We sell hand tools and accessories to motorcycle owners and small repair shops. They need a chain breaker: a hand tool that pushes a riveted pin out of a drive chain so that the chain can come off or be shortened.

1. It takes 420 to 530 chain, sealed types included:
   - 420: pitch 12.7 mm, pins 3.96 mm thick and 14.7 mm long.
   - 428: pitch 12.7 mm, pins 4.45 mm thick and 16.7 mm long.
   - 520 and 530: pitch 15.875 mm, pins 5.08 to 5.4 mm thick.
   - Widest sealed 530: 24 mm over the plates, pins 26 mm long, plates 15.3 mm deep.
   - Rivet heads are up to 5.7 mm across and stand up to 1.5 mm proud.
2. A riveted pin can need 6 kN to start it. The user should need no more than 150 N of hand force, even when the tool is poorly oiled.
3. The link must stay put by itself, as the user has one hand to hold the tool and one to work it.
4. If a pin will not move, a 150 N pull must not damage the tool.
5. Whatever wears or breaks first must be renewable by the owner, with standard metric spanners.
6. Stowed, it fits a pocket of 140 x 100 x 25 mm, with no loose pieces to lose.
7. Mass: 350 g at most.
8. It hangs on a 10 mm peg, in the shop and in the garage.
9. It lives in damp garages and is handled with greasy hands.
10. Volume is 50,000 a year. This is a cheap product, and cost matters more than looks.

Riveting a new link is not part of the job.

We are a general hand-tool maker. Between our own shop and regular suppliers we have pressing, casting, forging, cold forming, machining, welding, moulding, grinding, heat treatment and the usual finishes.

The designer's answer:

**What the chain asks for**

The hardest moment is the start, when the riveted head is squeezed through its plate at 6 kN. The longest stroke comes from sealed 530 chain, 24 mm over its plates. The thinnest hole is in 420 chain, whose pin is 3.96 mm. These three set force, reach and pin diameter.

A stuck pin is the overload case. The hand can apply 150 N at 85 mm, which is 12.75 N m, or about 12.8. On well-oiled M10 threads (torque factor 0.12) that gives 12.75 / (0.12 x 0.010) = 10.6 kN. Everything in the thrust path is judged at that load.

**A screw, and a second screw around it**

Pliers would be quicker than a screw. But 6 kN from 150 N needs a ratio of 40, so a hand 100 mm from the pivot would put the pin 2.5 mm from it, with almost no stroke. A screw gives both force and travel.

A single screw in a fixed jaw would save a piece. The jaw would have to admit a 26 mm pin, so a 14.7 mm one would lie loose in it and the link could tilt. Instead, a hollow M16 clamp bolt grips the link and the push screw runs inside it. The M16 x 2 thread has a lead angle of about 2.5 degrees, so it locks itself and leaves both hands free.

With its head against the frame, the clamp bolt leaves 9 mm to the anvil. Backed off 9 turns it leaves 27 mm, room for a 26 mm pin, with over 15 mm of the frame's 16 mm thread still filled.

**Choosing the push thread**

With poorly oiled threads the torque factor is about 0.2. M10 then gives 12.8 / (0.2 x 0.010) = 6.4 kN. M12 would give 5.3 kN and miss the target. M8 has a root of about 6.5 mm, too little to hold a renewable pin and seat its collar.

M10 also sets the clamp bolt. An M12 root would leave no metal outside an M10 bore, and M14 less than 1 mm. M16 leaves 1.75 mm at its thinnest, in the relief under the head. That ring is 65 mm² and carries 10.6 kN at about 160 MPa.

**A pin that can be renewed**

The pin is 3.8 mm across, so it follows a 3.96 mm chain pin through. At 10.6 kN its body carries 935 MPa and its 2.8 mm tip 1,720 MPa, so it is hardened bearing steel, 100Cr6.

Pressing a plain pin into the screw would be cheaper, but a broken pin would then cost the owner a screw. This pin has an M5 stud and a collar 7 mm across flats. The collar takes the thrust on about 17 mm² of the screw's faced tip, at roughly 620 MPa. The stud only holds the pin on. The collar passes through the M10 thread, so the screw comes out with its pin attached.

With the screw home, the pin stands 25 mm beyond the nose, 1 mm past the far plate of the widest chain. Drawn back 2 mm inside the nose, it clears the rivet.

**Gripping the plate, not the rivet**

If the nose pressed on the rivet, the grip would go as soon as the pin moved. A recess 6 mm across and 1.8 mm deep goes over the rivet, so the nose bears on the plate. Behind it, a 4.1 mm guide steadies the push pin.

The anvil has a 6.5 mm hole for the leaving pin. It is 19 mm thick, because on 428 chain the neighbouring rivets, about 4.7 mm across, begin some 10.3 mm either side of the axis. That leaves about 0.8 mm a side.

**A frame that is also the handle**

The holding hand must resist the same 12.8 N m as the turning hand applies. The handle therefore stands square to the screws and ends 108.5 mm from their axis.

The thrust tries to spread the jaw. The jaw floor is 13 mm from the axis, clear of the 15.3 mm plates and the M16 bolt. The bridge behind it is 7.5 mm deep and 15 mm thick. Alone it would see 10,600 x 16.75 / 141 = 1,260 MPa in bending plus 94 MPa of pull, more than tempered steel at 42 HRC yields at (about 1,200 MPa). So the handle flares out to the jaw's full 64 mm width and backs the bridge as a deep rib. With 5 mm jaw corners, I estimate about 700 MPa there. Ductile iron or untreated carbon steel would take a set, so the frame is 42CrMo4, hardened and tempered.

At this volume forging dies pay. The frame parts on one flat plane through the screw axis, with 5 degrees of draft and rounded edges. A sunk panel leaves a 2.5 mm web in the handle and saves metal. The slot is punched. Only the anvil face and the hexagon's seat are faced, each with 1.5 mm of stock, and both holes are cut in the same set-up to keep them in line.

**A bar that bends first**

The T-bar is a 5.5 mm rod, 110 mm long. Slid to one end it reaches 93 mm from the axis; centred, it spins quickly. At 150 N the rod sees 150 x 78.5 / 16.3 = 720 MPa at the screw's head. Tempered 42CrMo4 rod at about 30 HRC yields near 800 MPa, yet is soft enough to pinch. Ears 7.4 mm across, pinched near each end, cannot pass the 6 mm cross hole.

**Making the turned pieces**

Both screws are cold headed in boron steel 23MnB4 and thread rolled, which wastes less than turning from bar. Bores and reliefs are cut before hardening. The pin is headed and rolled too, then hardened and ground. Its stud is drawn back softer so that it does not snap.

The frame, clamp bolt and T-bar are yellow zinc plated, and the hardened frame is baked afterwards. The push screw is blackened and the pin oiled. There are no bought parts, only billet, wire, rod and grease.

**Putting it together**

1. Screw the pin into the push screw and tighten it on its collar.
2. Pass the T-bar through the head and pinch its ears.
3. Grease the clamp bolt and run it into the frame.
4. Grease the push screw and wind it in, pin first.
5. Run both screws through their travel and see that the pin enters the anvil freely.

**Check against the brief**

1. Chain range: met for size. The jaw opens to 27 mm and the pin reaches 25 mm. 420 chain must be centred by eye, because its rivet can sit 0.85 mm off in the recess and the tapered tip finds the hole only from about 0.6 mm. This stays open until the clamp bolt's nose is changed to centre the smaller rivet.
2. Hand force: not shown. I calculate 141 N for 6 kN on poorly oiled threads and 85 N on well-oiled ones, but 141 N is only 6% under the limit, on a guessed torque factor. It must be measured; above 150 N, the push thread or T-bar must change.
3. Link held by itself: met, by the self-locking clamp, whose 2.5 degree lead is well under the friction angle of greased threads, about 6 degrees.
4. Stuck pin: to be tested. The T-bar has only about a tenth in hand before it yields, so the rod's yield must be confirmed or the rod thickened. Late in the stroke the pin stands 27 mm out of its guide and, with a free tip, would buckle at about 7 kN, short of 10.6 kN. It relies on the chain's bush to steady it. Its bending within the play of a 530 bush has to be worked out before release; if too great, 530 chain needs a thicker pin and guide.
5. Renewal: met for the push pin, with a 7 mm spanner. For the T-bar, which an overload can bend first, it depends on you: its pinched ears trap it in the push screw's head, so the push screw must also be sold as a spare with its T-bar fitted. A bent bar therefore costs the owner a screw as well. The old screw winds out by hand with its pin, whose collar, 7.8 mm over its corners, clears the 8.5 mm bore of the M10 thread; the pin moves across with the same spanner.
6. Stowed size: met, 126 x 88 x 21 mm in a pocket of 140 x 100 x 25 mm, with both screws home and the bar along the handle. The ears keep the bar in, and the screws leave only if wound right out.
7. Mass: met, about 300 g of the 350 g allowed.
8. Peg: met, the slot is 12.5 mm wide for a 10 mm peg.
9. Damp and greasy hands: to be tested. The pin has only oil, and pinching disturbs the zinc on the ears; if they rust, both need a better finish. Greasy fingers must be tried on the T-bar and the 18 mm hexagon.
10. Cost: not costed. Dies and pieces must be priced at 50,000 a year before release.

Two compromises remain. The pin has 0.3 mm of play in its guide, because a closer one could bind on the run-out of threads and pin. With the pin drawn back 2 mm, 10 mm of push thread is engaged, including the tip's 1 mm chamfer.

design.py (build123d, millimetres) builds the pieces and their assembly, and ends with product, the parts list, where each made piece names the folder of its shop programs. Its other words: bodies: what moves as one, the first standing still; joints: a tree, each at 0 in the pose drawn; holds_by: the pair that keeps a setting, or hand, or load; lifted: off the floor for this move; stops: copies that meet at the end of a range; order: each copy with the way it comes from, and how far; show: about six seconds of the product at work; set: formed after fitting; comes_out: pulls right out; yearly: how many are made in a year; spec: the ratings, loads, sizes and flows of such a product; turn: leaves its place by turning.

FILE: design.py
"""Chain breaker for 420 to 530 roller chain: a forged frame, a hollow clamp bolt, and a push screw with its pin and T-bar."""
from math import ceil, radians, sqrt, tan

from build123d import *


# Frame. The screws run along X, the handle along Y, and the dies part at z = 0. The size marking is left off.
HALF_WIDTH = 32
ANVIL_X, LEG_X = -16, 16  # the jaw's two faces
FLOOR_Y, BACK_Y = 13, 20.5  # the bridge; the floor clears the 15.3 plates of 530 chain
END_Y, END_D = 108.5, 23.5  # the handle's round end
SIDE_ANGLE, SIDE_LENGTH, FLARE_R = 3, 33, 45
SLOT_Y, SLOT_LENGTH, SLOT_WIDTH = 93.5, 21, 12.5
PANEL_FROM, PANEL_TO, RIM = 22, 78.5, 3.6  # at the panel's floor
LEG_Z, TIP_Z, BRIDGE_Z, HANDLE_Z, WEB_Z = 10.5, 4.5, 7.5, 3.5, 1.25  # half thicknesses; the underside mirrors the top
ANVIL_Z = 9.5  # half thickness: the anvil fits between the next two pin heads of 12.7 pitch chain
ANVIL_FACETS = (-9, -4, 9.5, 12.5)  # y of the tip, of both ends of the flat, and of the ramp's foot
LEG_FACETS = (-12, -5.5, 8, 11)
DRAFT, PANEL_DRAFT = 5, 20  # degrees
JAW_R, CORNER_R, PANEL_R = 5, 2.2, 1.5  # corners of the outline and of the panel
FACET_R, EDGE_R, PANEL_EDGE_R = 1.5, 1, 1  # blends
PAD_STOCK, PAD_ROOT = 1.5, 2.5  # forged pads, faced flat for the link plate and for the hexagon
ANVIL_PAD_Y, LEG_PAD_Y = 3, 7.5  # their half lengths
ANVIL_HOLE, ANVIL_MOUTH = 6.5, 7.5  # passes the riveted 5.34 pin of heavy 530 chain
LEG_MOUTH = 16.5  # chamfer of the M16 thread
FACED_Y = FLOOR_Y - JAW_R  # the anvil's flat ends where the jaw's corner begins

# Clamp bolt, M16 x 2
BOLT_D, BOLT_PITCH, BOLT_LENGTH = 16, 2, 39
HEX_AF, HEX_CORNERS, HEX_HEIGHT = 18, 20.4, 12.5  # takes an 18 mm spanner (ISO 272)
HEX_CHAMFER, HEX_EDGE_R = 1, 1.5
WASHER_D, WASHER_HEIGHT = 17.5, 0.5
NOSE_D, NOSE_ROOT_D, NOSE_LENGTH, NOSE_EDGE = 11, 13.5, 4, 0.3
RELIEF_D, RELIEF_WIDTH, RELIEF_R = 13.5, 3, 1  # thread relief, so that the hexagon seats
RECESS_D, RECESS_DEPTH, RECESS_MOUTH = 6, 1.8, 6.6  # goes over a 530 rivet, 5.7 x 1.5, so that the nose clamps the plate
GUIDE_D = 4.1  # steadies the push pin, with room for its run-out
CBORE_D, CBORE_DEPTH = 10.5, 2  # clears the neck of the push screw
THREAD_DEPTH, DRILL_DEPTH = 39.5, 45  # full thread and tap drill, from the top of the head

# Push screw, M10 x 1.5
SCREW_D, SCREW_PITCH = 10, 1.5
SCREW_LENGTH = 39
HEAD_D, HEAD_HEIGHT, HEAD_CROWN = 13, 11.5, 0.5
HEAD_TOP_R, HEAD_UNDER_R = 0.8, 0.3
CROSS_D, CROSS_Z = 6, 5.5
SOCKET_THREAD, SOCKET_DEPTH = 7.5, 11  # full thread and tap drill for the stud of the push pin
SOCKET_MOUTH, MOUTH_DEPTH = 5.4, 1.6  # clears the neck of the stud
NECK, NECK_R = 2, 0.5  # plain shank and fillet under the head
TIP_CHAMFER = 1
SCREW_GAP = 4.5

# Push pin: it screws into the push screw, and is renewed with a spanner
PIN_D = 3.8  # thinner than the 3.96 pin of 420 chain
PIN_TIP_D, PIN_LEAD = 2.8, 1.5  # the taper finds the hole of a link that lies off centre
REACH = 25  # beyond the nose: through sealed 530 chain, up to 24 over its plates
COLLAR_AF, COLLAR_CORNERS, COLLAR_HEIGHT = 7, 7.8, 2.5  # takes the thrust, and a 7 mm spanner (ISO 272)
ROOT_D, ROOT_LENGTH = 6, 2  # cone from the collar down to the pin
STUD_D, STUD_PITCH, STUD_LENGTH = 5, 0.8, 7  # M5
STUD_NECK, STUD_R, STUD_CHAMFER = 1.2, 0.3, 0.5  # plain shank, its fillet and the collar's edges, and the tip
PIN_LENGTH = REACH + BOLT_LENGTH + HEX_HEIGHT - SCREW_LENGTH  # from the collar's seat to the tip

# T-bar: tempered rod, soft enough to pinch; overloaded, it bends and doesn't crack
BAR_D, BAR_LENGTH, BAR_CHAMFER = 5.5, 110, 0.3
EAR_FROM_END, EAR_LENGTH, EAR_SPAN, EAR_RIB = 7.5, 9.5, 7.4, 1.8
EAR_THICKNESS, EAR_SLOPE = 2.4, 20  # where the ears leave the rod

DRILL_POINT, CARBIDE_POINT = 118, 140
TAP_LEAD = 2  # pitches that a bottoming tap goes past the full thread
ALLOWANCE = 0.08  # off the pitch diameter of a rolled thread, for class 6g
THREADS = (BOLT_D, BOLT_PITCH), (SCREW_D, SCREW_PITCH), (STUD_D, STUD_PITCH)
BOLT_CORE, SCREW_CORE, STUD_CORE = (d - pitch for d, pitch in THREADS)  # tap drills
BOLT_BLANK, SCREW_BLANK, STUD_BLANK = (d - 0.65 * pitch - ALLOWANCE for d, pitch in THREADS)  # before rolling
TAP_DEPTH, SOCKET_TAP = THREAD_DEPTH + TAP_LEAD * SCREW_PITCH, SOCKET_THREAD + TAP_LEAD * STUD_PITCH


def point_length(d, angle=DRILL_POINT):
    return d / 2 / tan(radians(angle / 2))


def frame_outline():
    """At the parting: the handle's round end, sides that draw in, flares out to the bridge, and the jaw."""
    anvil_tip, leg_tip = ANVIL_FACETS[0], LEG_FACETS[0]
    anvil_pad, leg_pad = ANVIL_X + PAD_STOCK, HALF_WIDTH + PAD_STOCK
    with BuildSketch() as outline:
        with BuildLine():
            end = CenterArc((0, END_Y - END_D / 2), END_D / 2, -SIDE_ANGLE, 180 + 2 * SIDE_ANGLE)
            side = PolarLine(end @ 0, SIDE_LENGTH, -90 - SIDE_ANGLE)
            centre = side @ 1 + Vector(FLARE_R, 0).rotate(Axis.Z, -SIDE_ANGLE)
            shoulder_y = centre.Y - sqrt(FLARE_R**2 - (centre.X - HALF_WIDTH) ** 2)
            flare = TangentArc(side @ 1, (HALF_WIDTH, shoulder_y), tangent=side % 1)
            mirror([side, flare], about=Plane.YZ)
            Polyline((-HALF_WIDTH, shoulder_y), (-HALF_WIDTH, anvil_tip), (ANVIL_X, anvil_tip), (anvil_pad, -ANVIL_PAD_Y),
                     (anvil_pad, ANVIL_PAD_Y), (ANVIL_X - PAD_ROOT, FLOOR_Y), (LEG_X, FLOOR_Y), (LEG_X, leg_tip), (HALF_WIDTH, leg_tip),
                     (leg_pad, -LEG_PAD_Y), (leg_pad, LEG_PAD_Y), (HALF_WIDTH, FLOOR_Y), (HALF_WIDTH, shoulder_y))
        make_face()
        fillet(outline.vertices().filter_by(lambda v: v.Y < anvil_tip + 0.01 or abs(v.Y - shoulder_y) < 0.01), CORNER_R)
        fillet(outline.vertices().filter_by(lambda v: round(abs(v.Y), 3) in (ANVIL_PAD_Y, LEG_PAD_Y, FLOOR_Y)), JAW_R)
    return outline.sketch


def make_forging():
    """The frame as forged, with its flash trimmed and the wad punched out of its slot."""
    top = LEG_Z + 1
    with BuildPart() as forging:
        with BuildSketch():
            add(frame_outline())
        extrude(amount=top)
        draft(forging.faces().sort_by(Axis.Z)[1:-1], Plane.XY, DRAFT)

        # Facets of each leg, top of the bridge, and the step down to the handle
        lean = (BRIDGE_Z - HANDLE_Z) * tan(radians(DRAFT))
        for side, z, (tip, front, rear, foot) in ((-1, ANVIL_Z, ANVIL_FACETS), (1, LEG_Z, LEG_FACETS)):
            with BuildSketch(Plane.YZ) as relief:
                Polygon((tip, TIP_Z), (front, z), (rear, z), (foot, BRIDGE_Z), (BACK_Y - lean, BRIDGE_Z),
                        (BACK_Y, HANDLE_Z), (END_Y, HANDLE_Z), (END_Y, top), (tip, top), align=None)
                fillet(relief.vertices().filter_by_position(Axis.X, front, BACK_Y), FACET_R)
            extrude(amount=side * (HALF_WIDTH + PAD_STOCK), mode=Mode.SUBTRACT)

        # Hanging slot
        with BuildSketch():
            with Locations((0, SLOT_Y)):
                SlotOverall(SLOT_LENGTH, SLOT_WIDTH, rotation=90)
        extrude(amount=top, taper=-DRAFT, mode=Mode.SUBTRACT)

        # Round all edges between the drafted walls and the top
        walls = forging.faces().filter_by(lambda f: f.bounding_box().min.Z < 0.01)
        tops = forging.faces() - walls
        fillet([e for e in tops.edges() if e in walls.edges()], EDGE_R)

        # Sunk panel
        with BuildPart(mode=Mode.SUBTRACT) as pocket:
            with BuildSketch(Plane.XY.offset(WEB_Z)) as panel:
                offset(frame_outline(), -RIM)
                with Locations((0, (PANEL_FROM + PANEL_TO) / 2)):
                    Rectangle(2 * HALF_WIDTH, PANEL_TO - PANEL_FROM, mode=Mode.INTERSECT)
                rows = panel.vertices().group_by(Axis.Y)
                fillet(rows[0] + rows[-1], PANEL_R)
            extrude(amount=HANDLE_Z)
            draft(pocket.faces().sort_by(Axis.Z)[1:-1], Plane.XY.offset(WEB_Z), -PANEL_DRAFT)
        fillet(forging.edges(Select.LAST).filter_by(lambda e: e.bounding_box().size.Z < PANEL_EDGE_R), PANEL_EDGE_R)

        mirror(about=Plane.XY)
    return forging.part


def make_frame():
    with BuildPart() as frame:
        add(make_forging())
        # Facing takes most of the blend off the edges of both pads
        # Anvil face, and the chamfered hole by which the chain pin leaves
        with BuildSketch(Plane.YZ.offset(ANVIL_X)):
            with Locations((FACED_Y, 0)):
                Rectangle(HALF_WIDTH, HALF_WIDTH, align=(Align.MAX, Align.CENTER))
        extrude(amount=2 * PAD_STOCK, mode=Mode.SUBTRACT)
        with Locations(Plane.YZ.offset(ANVIL_X)):
            CounterSinkHole(ANVIL_HOLE / 2, ANVIL_MOUTH / 2, HALF_WIDTH + ANVIL_X, 90)
        # Seat of the hexagon, and the M16 thread through the leg
        with BuildSketch(Plane.YZ.offset(HALF_WIDTH)):
            Rectangle(HALF_WIDTH, HALF_WIDTH)
        extrude(amount=2 * PAD_STOCK, mode=Mode.SUBTRACT)
        with Locations(Plane.YZ.offset(HALF_WIDTH)):
            CounterSinkHole(BOLT_D / 2, LEG_MOUTH / 2, HALF_WIDTH - LEG_X, 90)
    return frame.part


def bolt_section():
    """Nose, thread, relief and head; the face under the head is at z = 0."""
    tip, root = -BOLT_LENGTH, NOSE_LENGTH - BOLT_LENGTH
    with BuildSketch(Plane.XZ) as section:
        Polygon((0, tip), (NOSE_D / 2 - NOSE_EDGE, tip), (NOSE_D / 2, tip + NOSE_EDGE), (NOSE_ROOT_D / 2, root),
                (BOLT_D / 2, root + (BOLT_D - NOSE_ROOT_D) / 2), (BOLT_D / 2, -RELIEF_WIDTH),
                (RELIEF_D / 2, -RELIEF_WIDTH), (RELIEF_D / 2, 0), (WASHER_D / 2, 0), (WASHER_D / 2, WASHER_HEIGHT),
                (HEX_CORNERS / 2, WASHER_HEIGHT + HEX_CHAMFER), (HEX_CORNERS / 2, HEX_HEIGHT - 2 * HEX_CHAMFER),
                (HEX_AF / 2 - HEX_CHAMFER, HEX_HEIGHT), (0, HEX_HEIGHT), align=None)
        fillet(section.vertices().group_by(Axis.X)[-1], HEX_EDGE_R)
        fillet(section.vertices().sort_by_distance((RELIEF_D / 2, -RELIEF_WIDTH / 2))[:2], RELIEF_R)
    return section.sketch


def make_clamp_bolt():
    tip = -BOLT_LENGTH
    with BuildPart() as bolt:
        revolve(bolt_section(), Axis.Z)
        # Spanner flats
        with BuildSketch():
            RegularPolygon(HEX_AF / 2, 6, major_radius=False)
        extrude(amount=BOLT_LENGTH, both=True, mode=Mode.INTERSECT)
        # Bore: recess for the rivet, guide, tap drill, M10 thread and counterbore
        drilled, tapped, bored = (HEX_HEIGHT - depth for depth in (DRILL_DEPTH, TAP_DEPTH, CBORE_DEPTH))
        with BuildSketch(Plane.XZ):
            Polygon((0, tip), (RECESS_MOUTH / 2, tip), (RECESS_D / 2, tip + (RECESS_MOUTH - RECESS_D) / 2),
                    (RECESS_D / 2, tip + RECESS_DEPTH), (GUIDE_D / 2, tip + RECESS_DEPTH),
                    (GUIDE_D / 2, drilled - point_length(SCREW_CORE - GUIDE_D, CARBIDE_POINT)), (SCREW_CORE / 2, drilled),
                    (SCREW_CORE / 2, tapped), (SCREW_D / 2, tapped),
                    (SCREW_D / 2, bored - point_length(CBORE_D - SCREW_D)), (CBORE_D / 2, bored),
                    (CBORE_D / 2, HEX_HEIGHT), (0, HEX_HEIGHT), align=None)
        revolve(axis=Axis.Z, mode=Mode.SUBTRACT)
    return bolt.part


def screw_section():
    """Crowned head, neck and thread; the face under the head is at z = 0."""
    tip = -SCREW_LENGTH
    with BuildSketch(Plane.XZ) as section:
        with BuildLine():
            crown = TangentArc((0, HEAD_HEIGHT), (HEAD_D / 2, HEAD_HEIGHT - HEAD_CROWN), tangent=(1, 0))
            Polyline(crown @ 1, (HEAD_D / 2, 0), (SCREW_BLANK / 2, 0), (SCREW_BLANK / 2, -NECK), (SCREW_D / 2, -NECK),
                     (SCREW_D / 2, tip + TIP_CHAMFER), (SCREW_D / 2 - TIP_CHAMFER, tip), (0, tip), crown @ 0)
        make_face()
        fillet(section.vertices().sort_by_distance((HEAD_D / 2, HEAD_HEIGHT))[0], HEAD_TOP_R)
        fillet(section.vertices().sort_by_distance((HEAD_D / 2, 0))[0], HEAD_UNDER_R)
        fillet(section.vertices().sort_by_distance((SCREW_BLANK / 2, 0))[0], NECK_R)
    return section.sketch


def make_push_screw():
    with BuildPart() as screw:
        revolve(screw_section(), Axis.Z)
        # Cross hole for the T-bar
        with Locations(Plane.XZ.shift_origin((0, 0, CROSS_Z))):
            Hole(CROSS_D / 2)
        # Socket for the push pin: counterbore, M5 thread and tap drill
        with BuildSketch(Plane.XZ.shift_origin((0, 0, -SCREW_LENGTH))):
            Polygon((0, 0), (SOCKET_MOUTH / 2, 0), (SOCKET_MOUTH / 2, MOUTH_DEPTH),
                    (STUD_D / 2, MOUTH_DEPTH + point_length(SOCKET_MOUTH - STUD_D)), (STUD_D / 2, SOCKET_TAP), (STUD_CORE / 2, SOCKET_TAP),
                    (STUD_CORE / 2, SOCKET_DEPTH), (0, SOCKET_DEPTH + point_length(STUD_CORE)), align=None)
        revolve(axis=Axis.Z, mode=Mode.SUBTRACT)
    return screw.part


def make_push_pin():
    """Tapered tip, pin, collar and stud; the collar's seat is at z = 0."""
    tip = -PIN_LENGTH
    with BuildPart() as pin:
        with BuildSketch(Plane.XZ) as section:
            Polygon((0, tip), (PIN_TIP_D / 2, tip), (PIN_D / 2, tip + PIN_LEAD), (PIN_D / 2, -COLLAR_HEIGHT - ROOT_LENGTH),
                    (ROOT_D / 2, -COLLAR_HEIGHT), (COLLAR_CORNERS / 2, -COLLAR_HEIGHT), (COLLAR_CORNERS / 2, 0),
                    (STUD_BLANK / 2, 0), (STUD_BLANK / 2, STUD_NECK), (STUD_D / 2, STUD_NECK), (STUD_D / 2, STUD_LENGTH - STUD_CHAMFER),
                    (STUD_D / 2 - STUD_CHAMFER, STUD_LENGTH), (0, STUD_LENGTH), align=None)
            fillet([*section.vertices().group_by(Axis.X)[-1], section.vertices().sort_by_distance((0, 0))[0]], STUD_R)
        revolve(axis=Axis.Z)
        # Spanner flats
        with BuildSketch():
            RegularPolygon(COLLAR_AF / 2, 6, major_radius=False)
        extrude(amount=PIN_LENGTH, both=True, mode=Mode.INTERSECT)
    return pin.part


def make_bar_blank():
    """The plain rod, along Y about its middle."""
    with BuildPart() as rod:
        Cylinder(BAR_D / 2, BAR_LENGTH, rotation=(90, 0, 0))
        chamfer(rod.edges().filter_by(GeomType.CIRCLE), BAR_CHAMFER)
    return rod.part


def make_t_bar():
    """The rod as pinched: at each end the dies squeeze out two ears and leave a rib between them."""
    with BuildSketch() as dents:
        with GridLocations(0, BAR_LENGTH - 2 * EAR_FROM_END, 1, 2):
            Ellipse(EAR_SPAN / 2, EAR_LENGTH / 2)
        Rectangle(EAR_RIB, BAR_LENGTH, mode=Mode.SUBTRACT)
    with BuildPart() as ears:
        extrude(dents.sketch, amount=BAR_D, both=True)
        with BuildSketch(Plane.XZ):
            slope = tan(radians(EAR_SLOPE))
            ridge = EAR_THICKNESS / 2 + BAR_D / 2 * slope
            Polygon((ridge / slope, 0), (0, ridge), (-ridge / slope, 0), (0, -ridge), align=None)
        extrude(amount=BAR_LENGTH, both=True, mode=Mode.INTERSECT)
    with BuildPart() as bar:
        add(make_bar_blank())
        extrude(dents.sketch, amount=BAR_D, both=True, mode=Mode.SUBTRACT)
        add(ears)
    return bar.part


ANVIL_FOOT = Vector(2 * EDGE_R - HALF_WIDTH, ANVIL_FACETS[2], -ANVIL_Z)
LEG_FOOT = Vector(LEG_X + 2 * EDGE_R, LEG_FACETS[2], -LEG_Z)
HANDLE_FOOT = Vector(0, END_Y - EDGE_R, -HANDLE_Z)
UP = (LEG_FOOT - ANVIL_FOOT).cross(HANDLE_FOOT - ANVIL_FOOT).normalized()
LYING = Plane(UP * UP.dot(LEG_FOOT), x_dir=Vector(0, 1, 0).cross(UP), z_dir=UP).location.inverse()
SCREW_X = HALF_WIDTH + HEX_HEIGHT + SCREW_GAP
PIN_X = SCREW_X - SCREW_LENGTH
BAR_X = SCREW_X + CROSS_Z
# With its ears flat, the bar slides until the edge of an ear meets the mouth of the cross hole
MOUTH_X = sqrt(CROSS_D**2 - EAR_THICKNESS**2) / 2
EAR_STOP = sqrt(HEAD_D**2 - EAR_THICKNESS**2) / 2 + EAR_LENGTH / 2 * sqrt(1 - (2 * MOUTH_X / EAR_SPAN) ** 2)
BAR_OFFSET = BAR_LENGTH / 2 - EAR_FROM_END - EAR_STOP

if __name__ == "__main__":
    along_x = Rot(0, 90, 0)
    assembly = Compound(children=[
        LYING * make_frame(),  # Frame-1
        LYING * Pos(HALF_WIDTH, 0, 0) * along_x * Rot(0, 0, 90) * make_clamp_bolt(),  # Clamp bolt-1
        LYING * Pos(SCREW_X, 0, 0) * along_x * make_push_screw(),  # Push screw-1
        LYING * Pos(PIN_X, 0, 0) * along_x * make_push_pin(),  # Push pin-1
        LYING * Pos(BAR_X, BAR_OFFSET, 0) * make_t_bar(),  # T-bar-1
    ])


def on_axis(x, y=0):
    return (LYING * Pos(x, y)).position


OUTWARD, BAR_WAY = on_axis(1) - on_axis(0), on_axis(0, 1) - on_axis(0)
CLAMP_OUT = -360 * ceil((HALF_WIDTH - PIN_X + PIN_LENGTH) / BOLT_PITCH)
PUSH_OUT = -360 * (SCREW_LENGTH - SCREW_GAP) / SCREW_PITCH
PUSH_HOME = 360 * SCREW_GAP / SCREW_PITCH
YELLOW_ZINC = "#b8a468 zinc steel"

product = {
    "name": "Chain breaker for 420 to 530 chain",
    "yearly": 50000,
    "pieces": {
        "Frame": {"folder": "frame", "material": "alloy steel 42CrMo4", "finish": YELLOW_ZINC, "threads": [
            {"male": False, "d": BOLT_D, "pitch": BOLT_PITCH, "from": [LEG_X, 0, 0], "to": [HALF_WIDTH, 0, 0]}]},
        "Clamp bolt": {"folder": "clamp_bolt", "material": "bolt steel 23MnB4", "finish": YELLOW_ZINC, "threads": [
            {"male": True, "d": BOLT_D, "pitch": BOLT_PITCH, "from": [0, 0, NOSE_LENGTH - BOLT_LENGTH], "to": [0, 0, -RELIEF_WIDTH]},
            {"male": False, "d": SCREW_D, "pitch": SCREW_PITCH, "from": [0, 0, HEX_HEIGHT - THREAD_DEPTH], "to": [0, 0, HEX_HEIGHT - CBORE_DEPTH]}]},
        "Push screw": {"folder": "push_screw", "material": "bolt steel 23MnB4", "finish": "blackened steel", "threads": [
            {"male": True, "d": SCREW_D, "pitch": SCREW_PITCH, "from": [0, 0, -SCREW_LENGTH], "to": [0, 0, -NECK]},
            {"male": False, "d": STUD_D, "pitch": STUD_PITCH, "from": [0, 0, MOUTH_DEPTH - SCREW_LENGTH], "to": [0, 0, SOCKET_THREAD - SCREW_LENGTH]}]},
        "Push pin": {"folder": "push_pin", "material": "bearing steel 100Cr6", "finish": "steel", "threads": [
            {"male": True, "d": STUD_D, "pitch": STUD_PITCH, "from": [0, 0, STUD_NECK], "to": [0, 0, STUD_LENGTH]}]},
        "T-bar": {"folder": "t_bar", "material": "alloy steel 42CrMo4", "finish": YELLOW_ZINC, "set": True},
    },
    "bodies": {"frame": ["Frame-1"], "clamp": ["Clamp bolt-1"], "screw": ["Push screw-1", "Push pin-1"], "bar": ["T-bar-1"]},
    "joints": [
        {"name": "clamp", "type": "screw", "on": "frame", "moves": "clamp", "at": on_axis(HALF_WIDTH), "axis": -OUTWARD,
         "pitch": BOLT_PITCH, "range": [CLAMP_OUT, 0], "comes_out": True, "lifted": True},
        {"name": "push", "type": "screw", "on": "clamp", "moves": "screw", "at": on_axis(SCREW_X), "axis": -OUTWARD,
         "pitch": SCREW_PITCH, "range": [PUSH_OUT, PUSH_HOME], "comes_out": True, "lifted": True},
        {"name": "bar", "type": "turn-slide", "on": "screw", "moves": "bar", "at": on_axis(BAR_X), "axis": BAR_WAY,
         "range": {"slide": [-2 * BAR_OFFSET, 0], "turn": [-180, 180]}, "holds_by": "hand"},
    ],
    "stops": [
        {"joint": "clamp", "at": 0, "between": ["Clamp bolt-1", "Frame-1"]},
        {"joint": "push", "at": PUSH_HOME, "between": ["Push screw-1", "Clamp bolt-1"]},
        {"joint": "bar.slide", "at": 0, "between": ["T-bar-1", "Push screw-1"]},
        {"joint": "bar.slide", "at": -2 * BAR_OFFSET, "between": ["T-bar-1", "Push screw-1"]},
    ],
    "order": [
        {"put": ["Frame-1"]},
        {"put": ["Clamp bolt-1"], "from": OUTWARD, "travel": BOLT_LENGTH + 5},
        {"group": "pusher", "steps": [
            {"put": ["Push screw-1"]},
            {"put": ["Push pin-1"], "from": -OUTWARD, "travel": STUD_LENGTH + 5},
            {"put": ["T-bar-1"], "from": BAR_WAY, "travel": 30}]},
        {"put": ["@pusher"], "from": OUTWARD, "travel": SCREW_LENGTH + PIN_LENGTH},
    ],

    "spec": {
        "size": [92, 125, None], "grams": 300,  # the frame is 120 long, and the T-bar's short end stands out beyond it
        "work": [{"drive": "push", "by": "hand", "out": "push", "travel": REACH, "newtons": 6000}],  # the working stroke
        "loads": [{"joint": "push", "newton_metres": 12.8},  # 150 N on the T-bar, and its thrust on a pin that won't move
                  {"on": "Frame-1", "newtons": 10600, "way": -OUTWARD, "at": on_axis(ANVIL_X)}],
    },
    "show": [
        {"move": {"bar.slide": -BAR_OFFSET}, "seconds": 0.4},
        {"move": {"push": -360 * 16}, "seconds": 1.8},
        {"move": {"clamp": -360 * 6}, "seconds": 1},
        {"move": {"clamp": -360 * 4}, "seconds": 0.5},
        {"move": {"bar.slide": 0}, "seconds": 0.3},
        {"move": {"push": PUSH_HOME}, "seconds": 2.5, "steady": True},
    ],
}
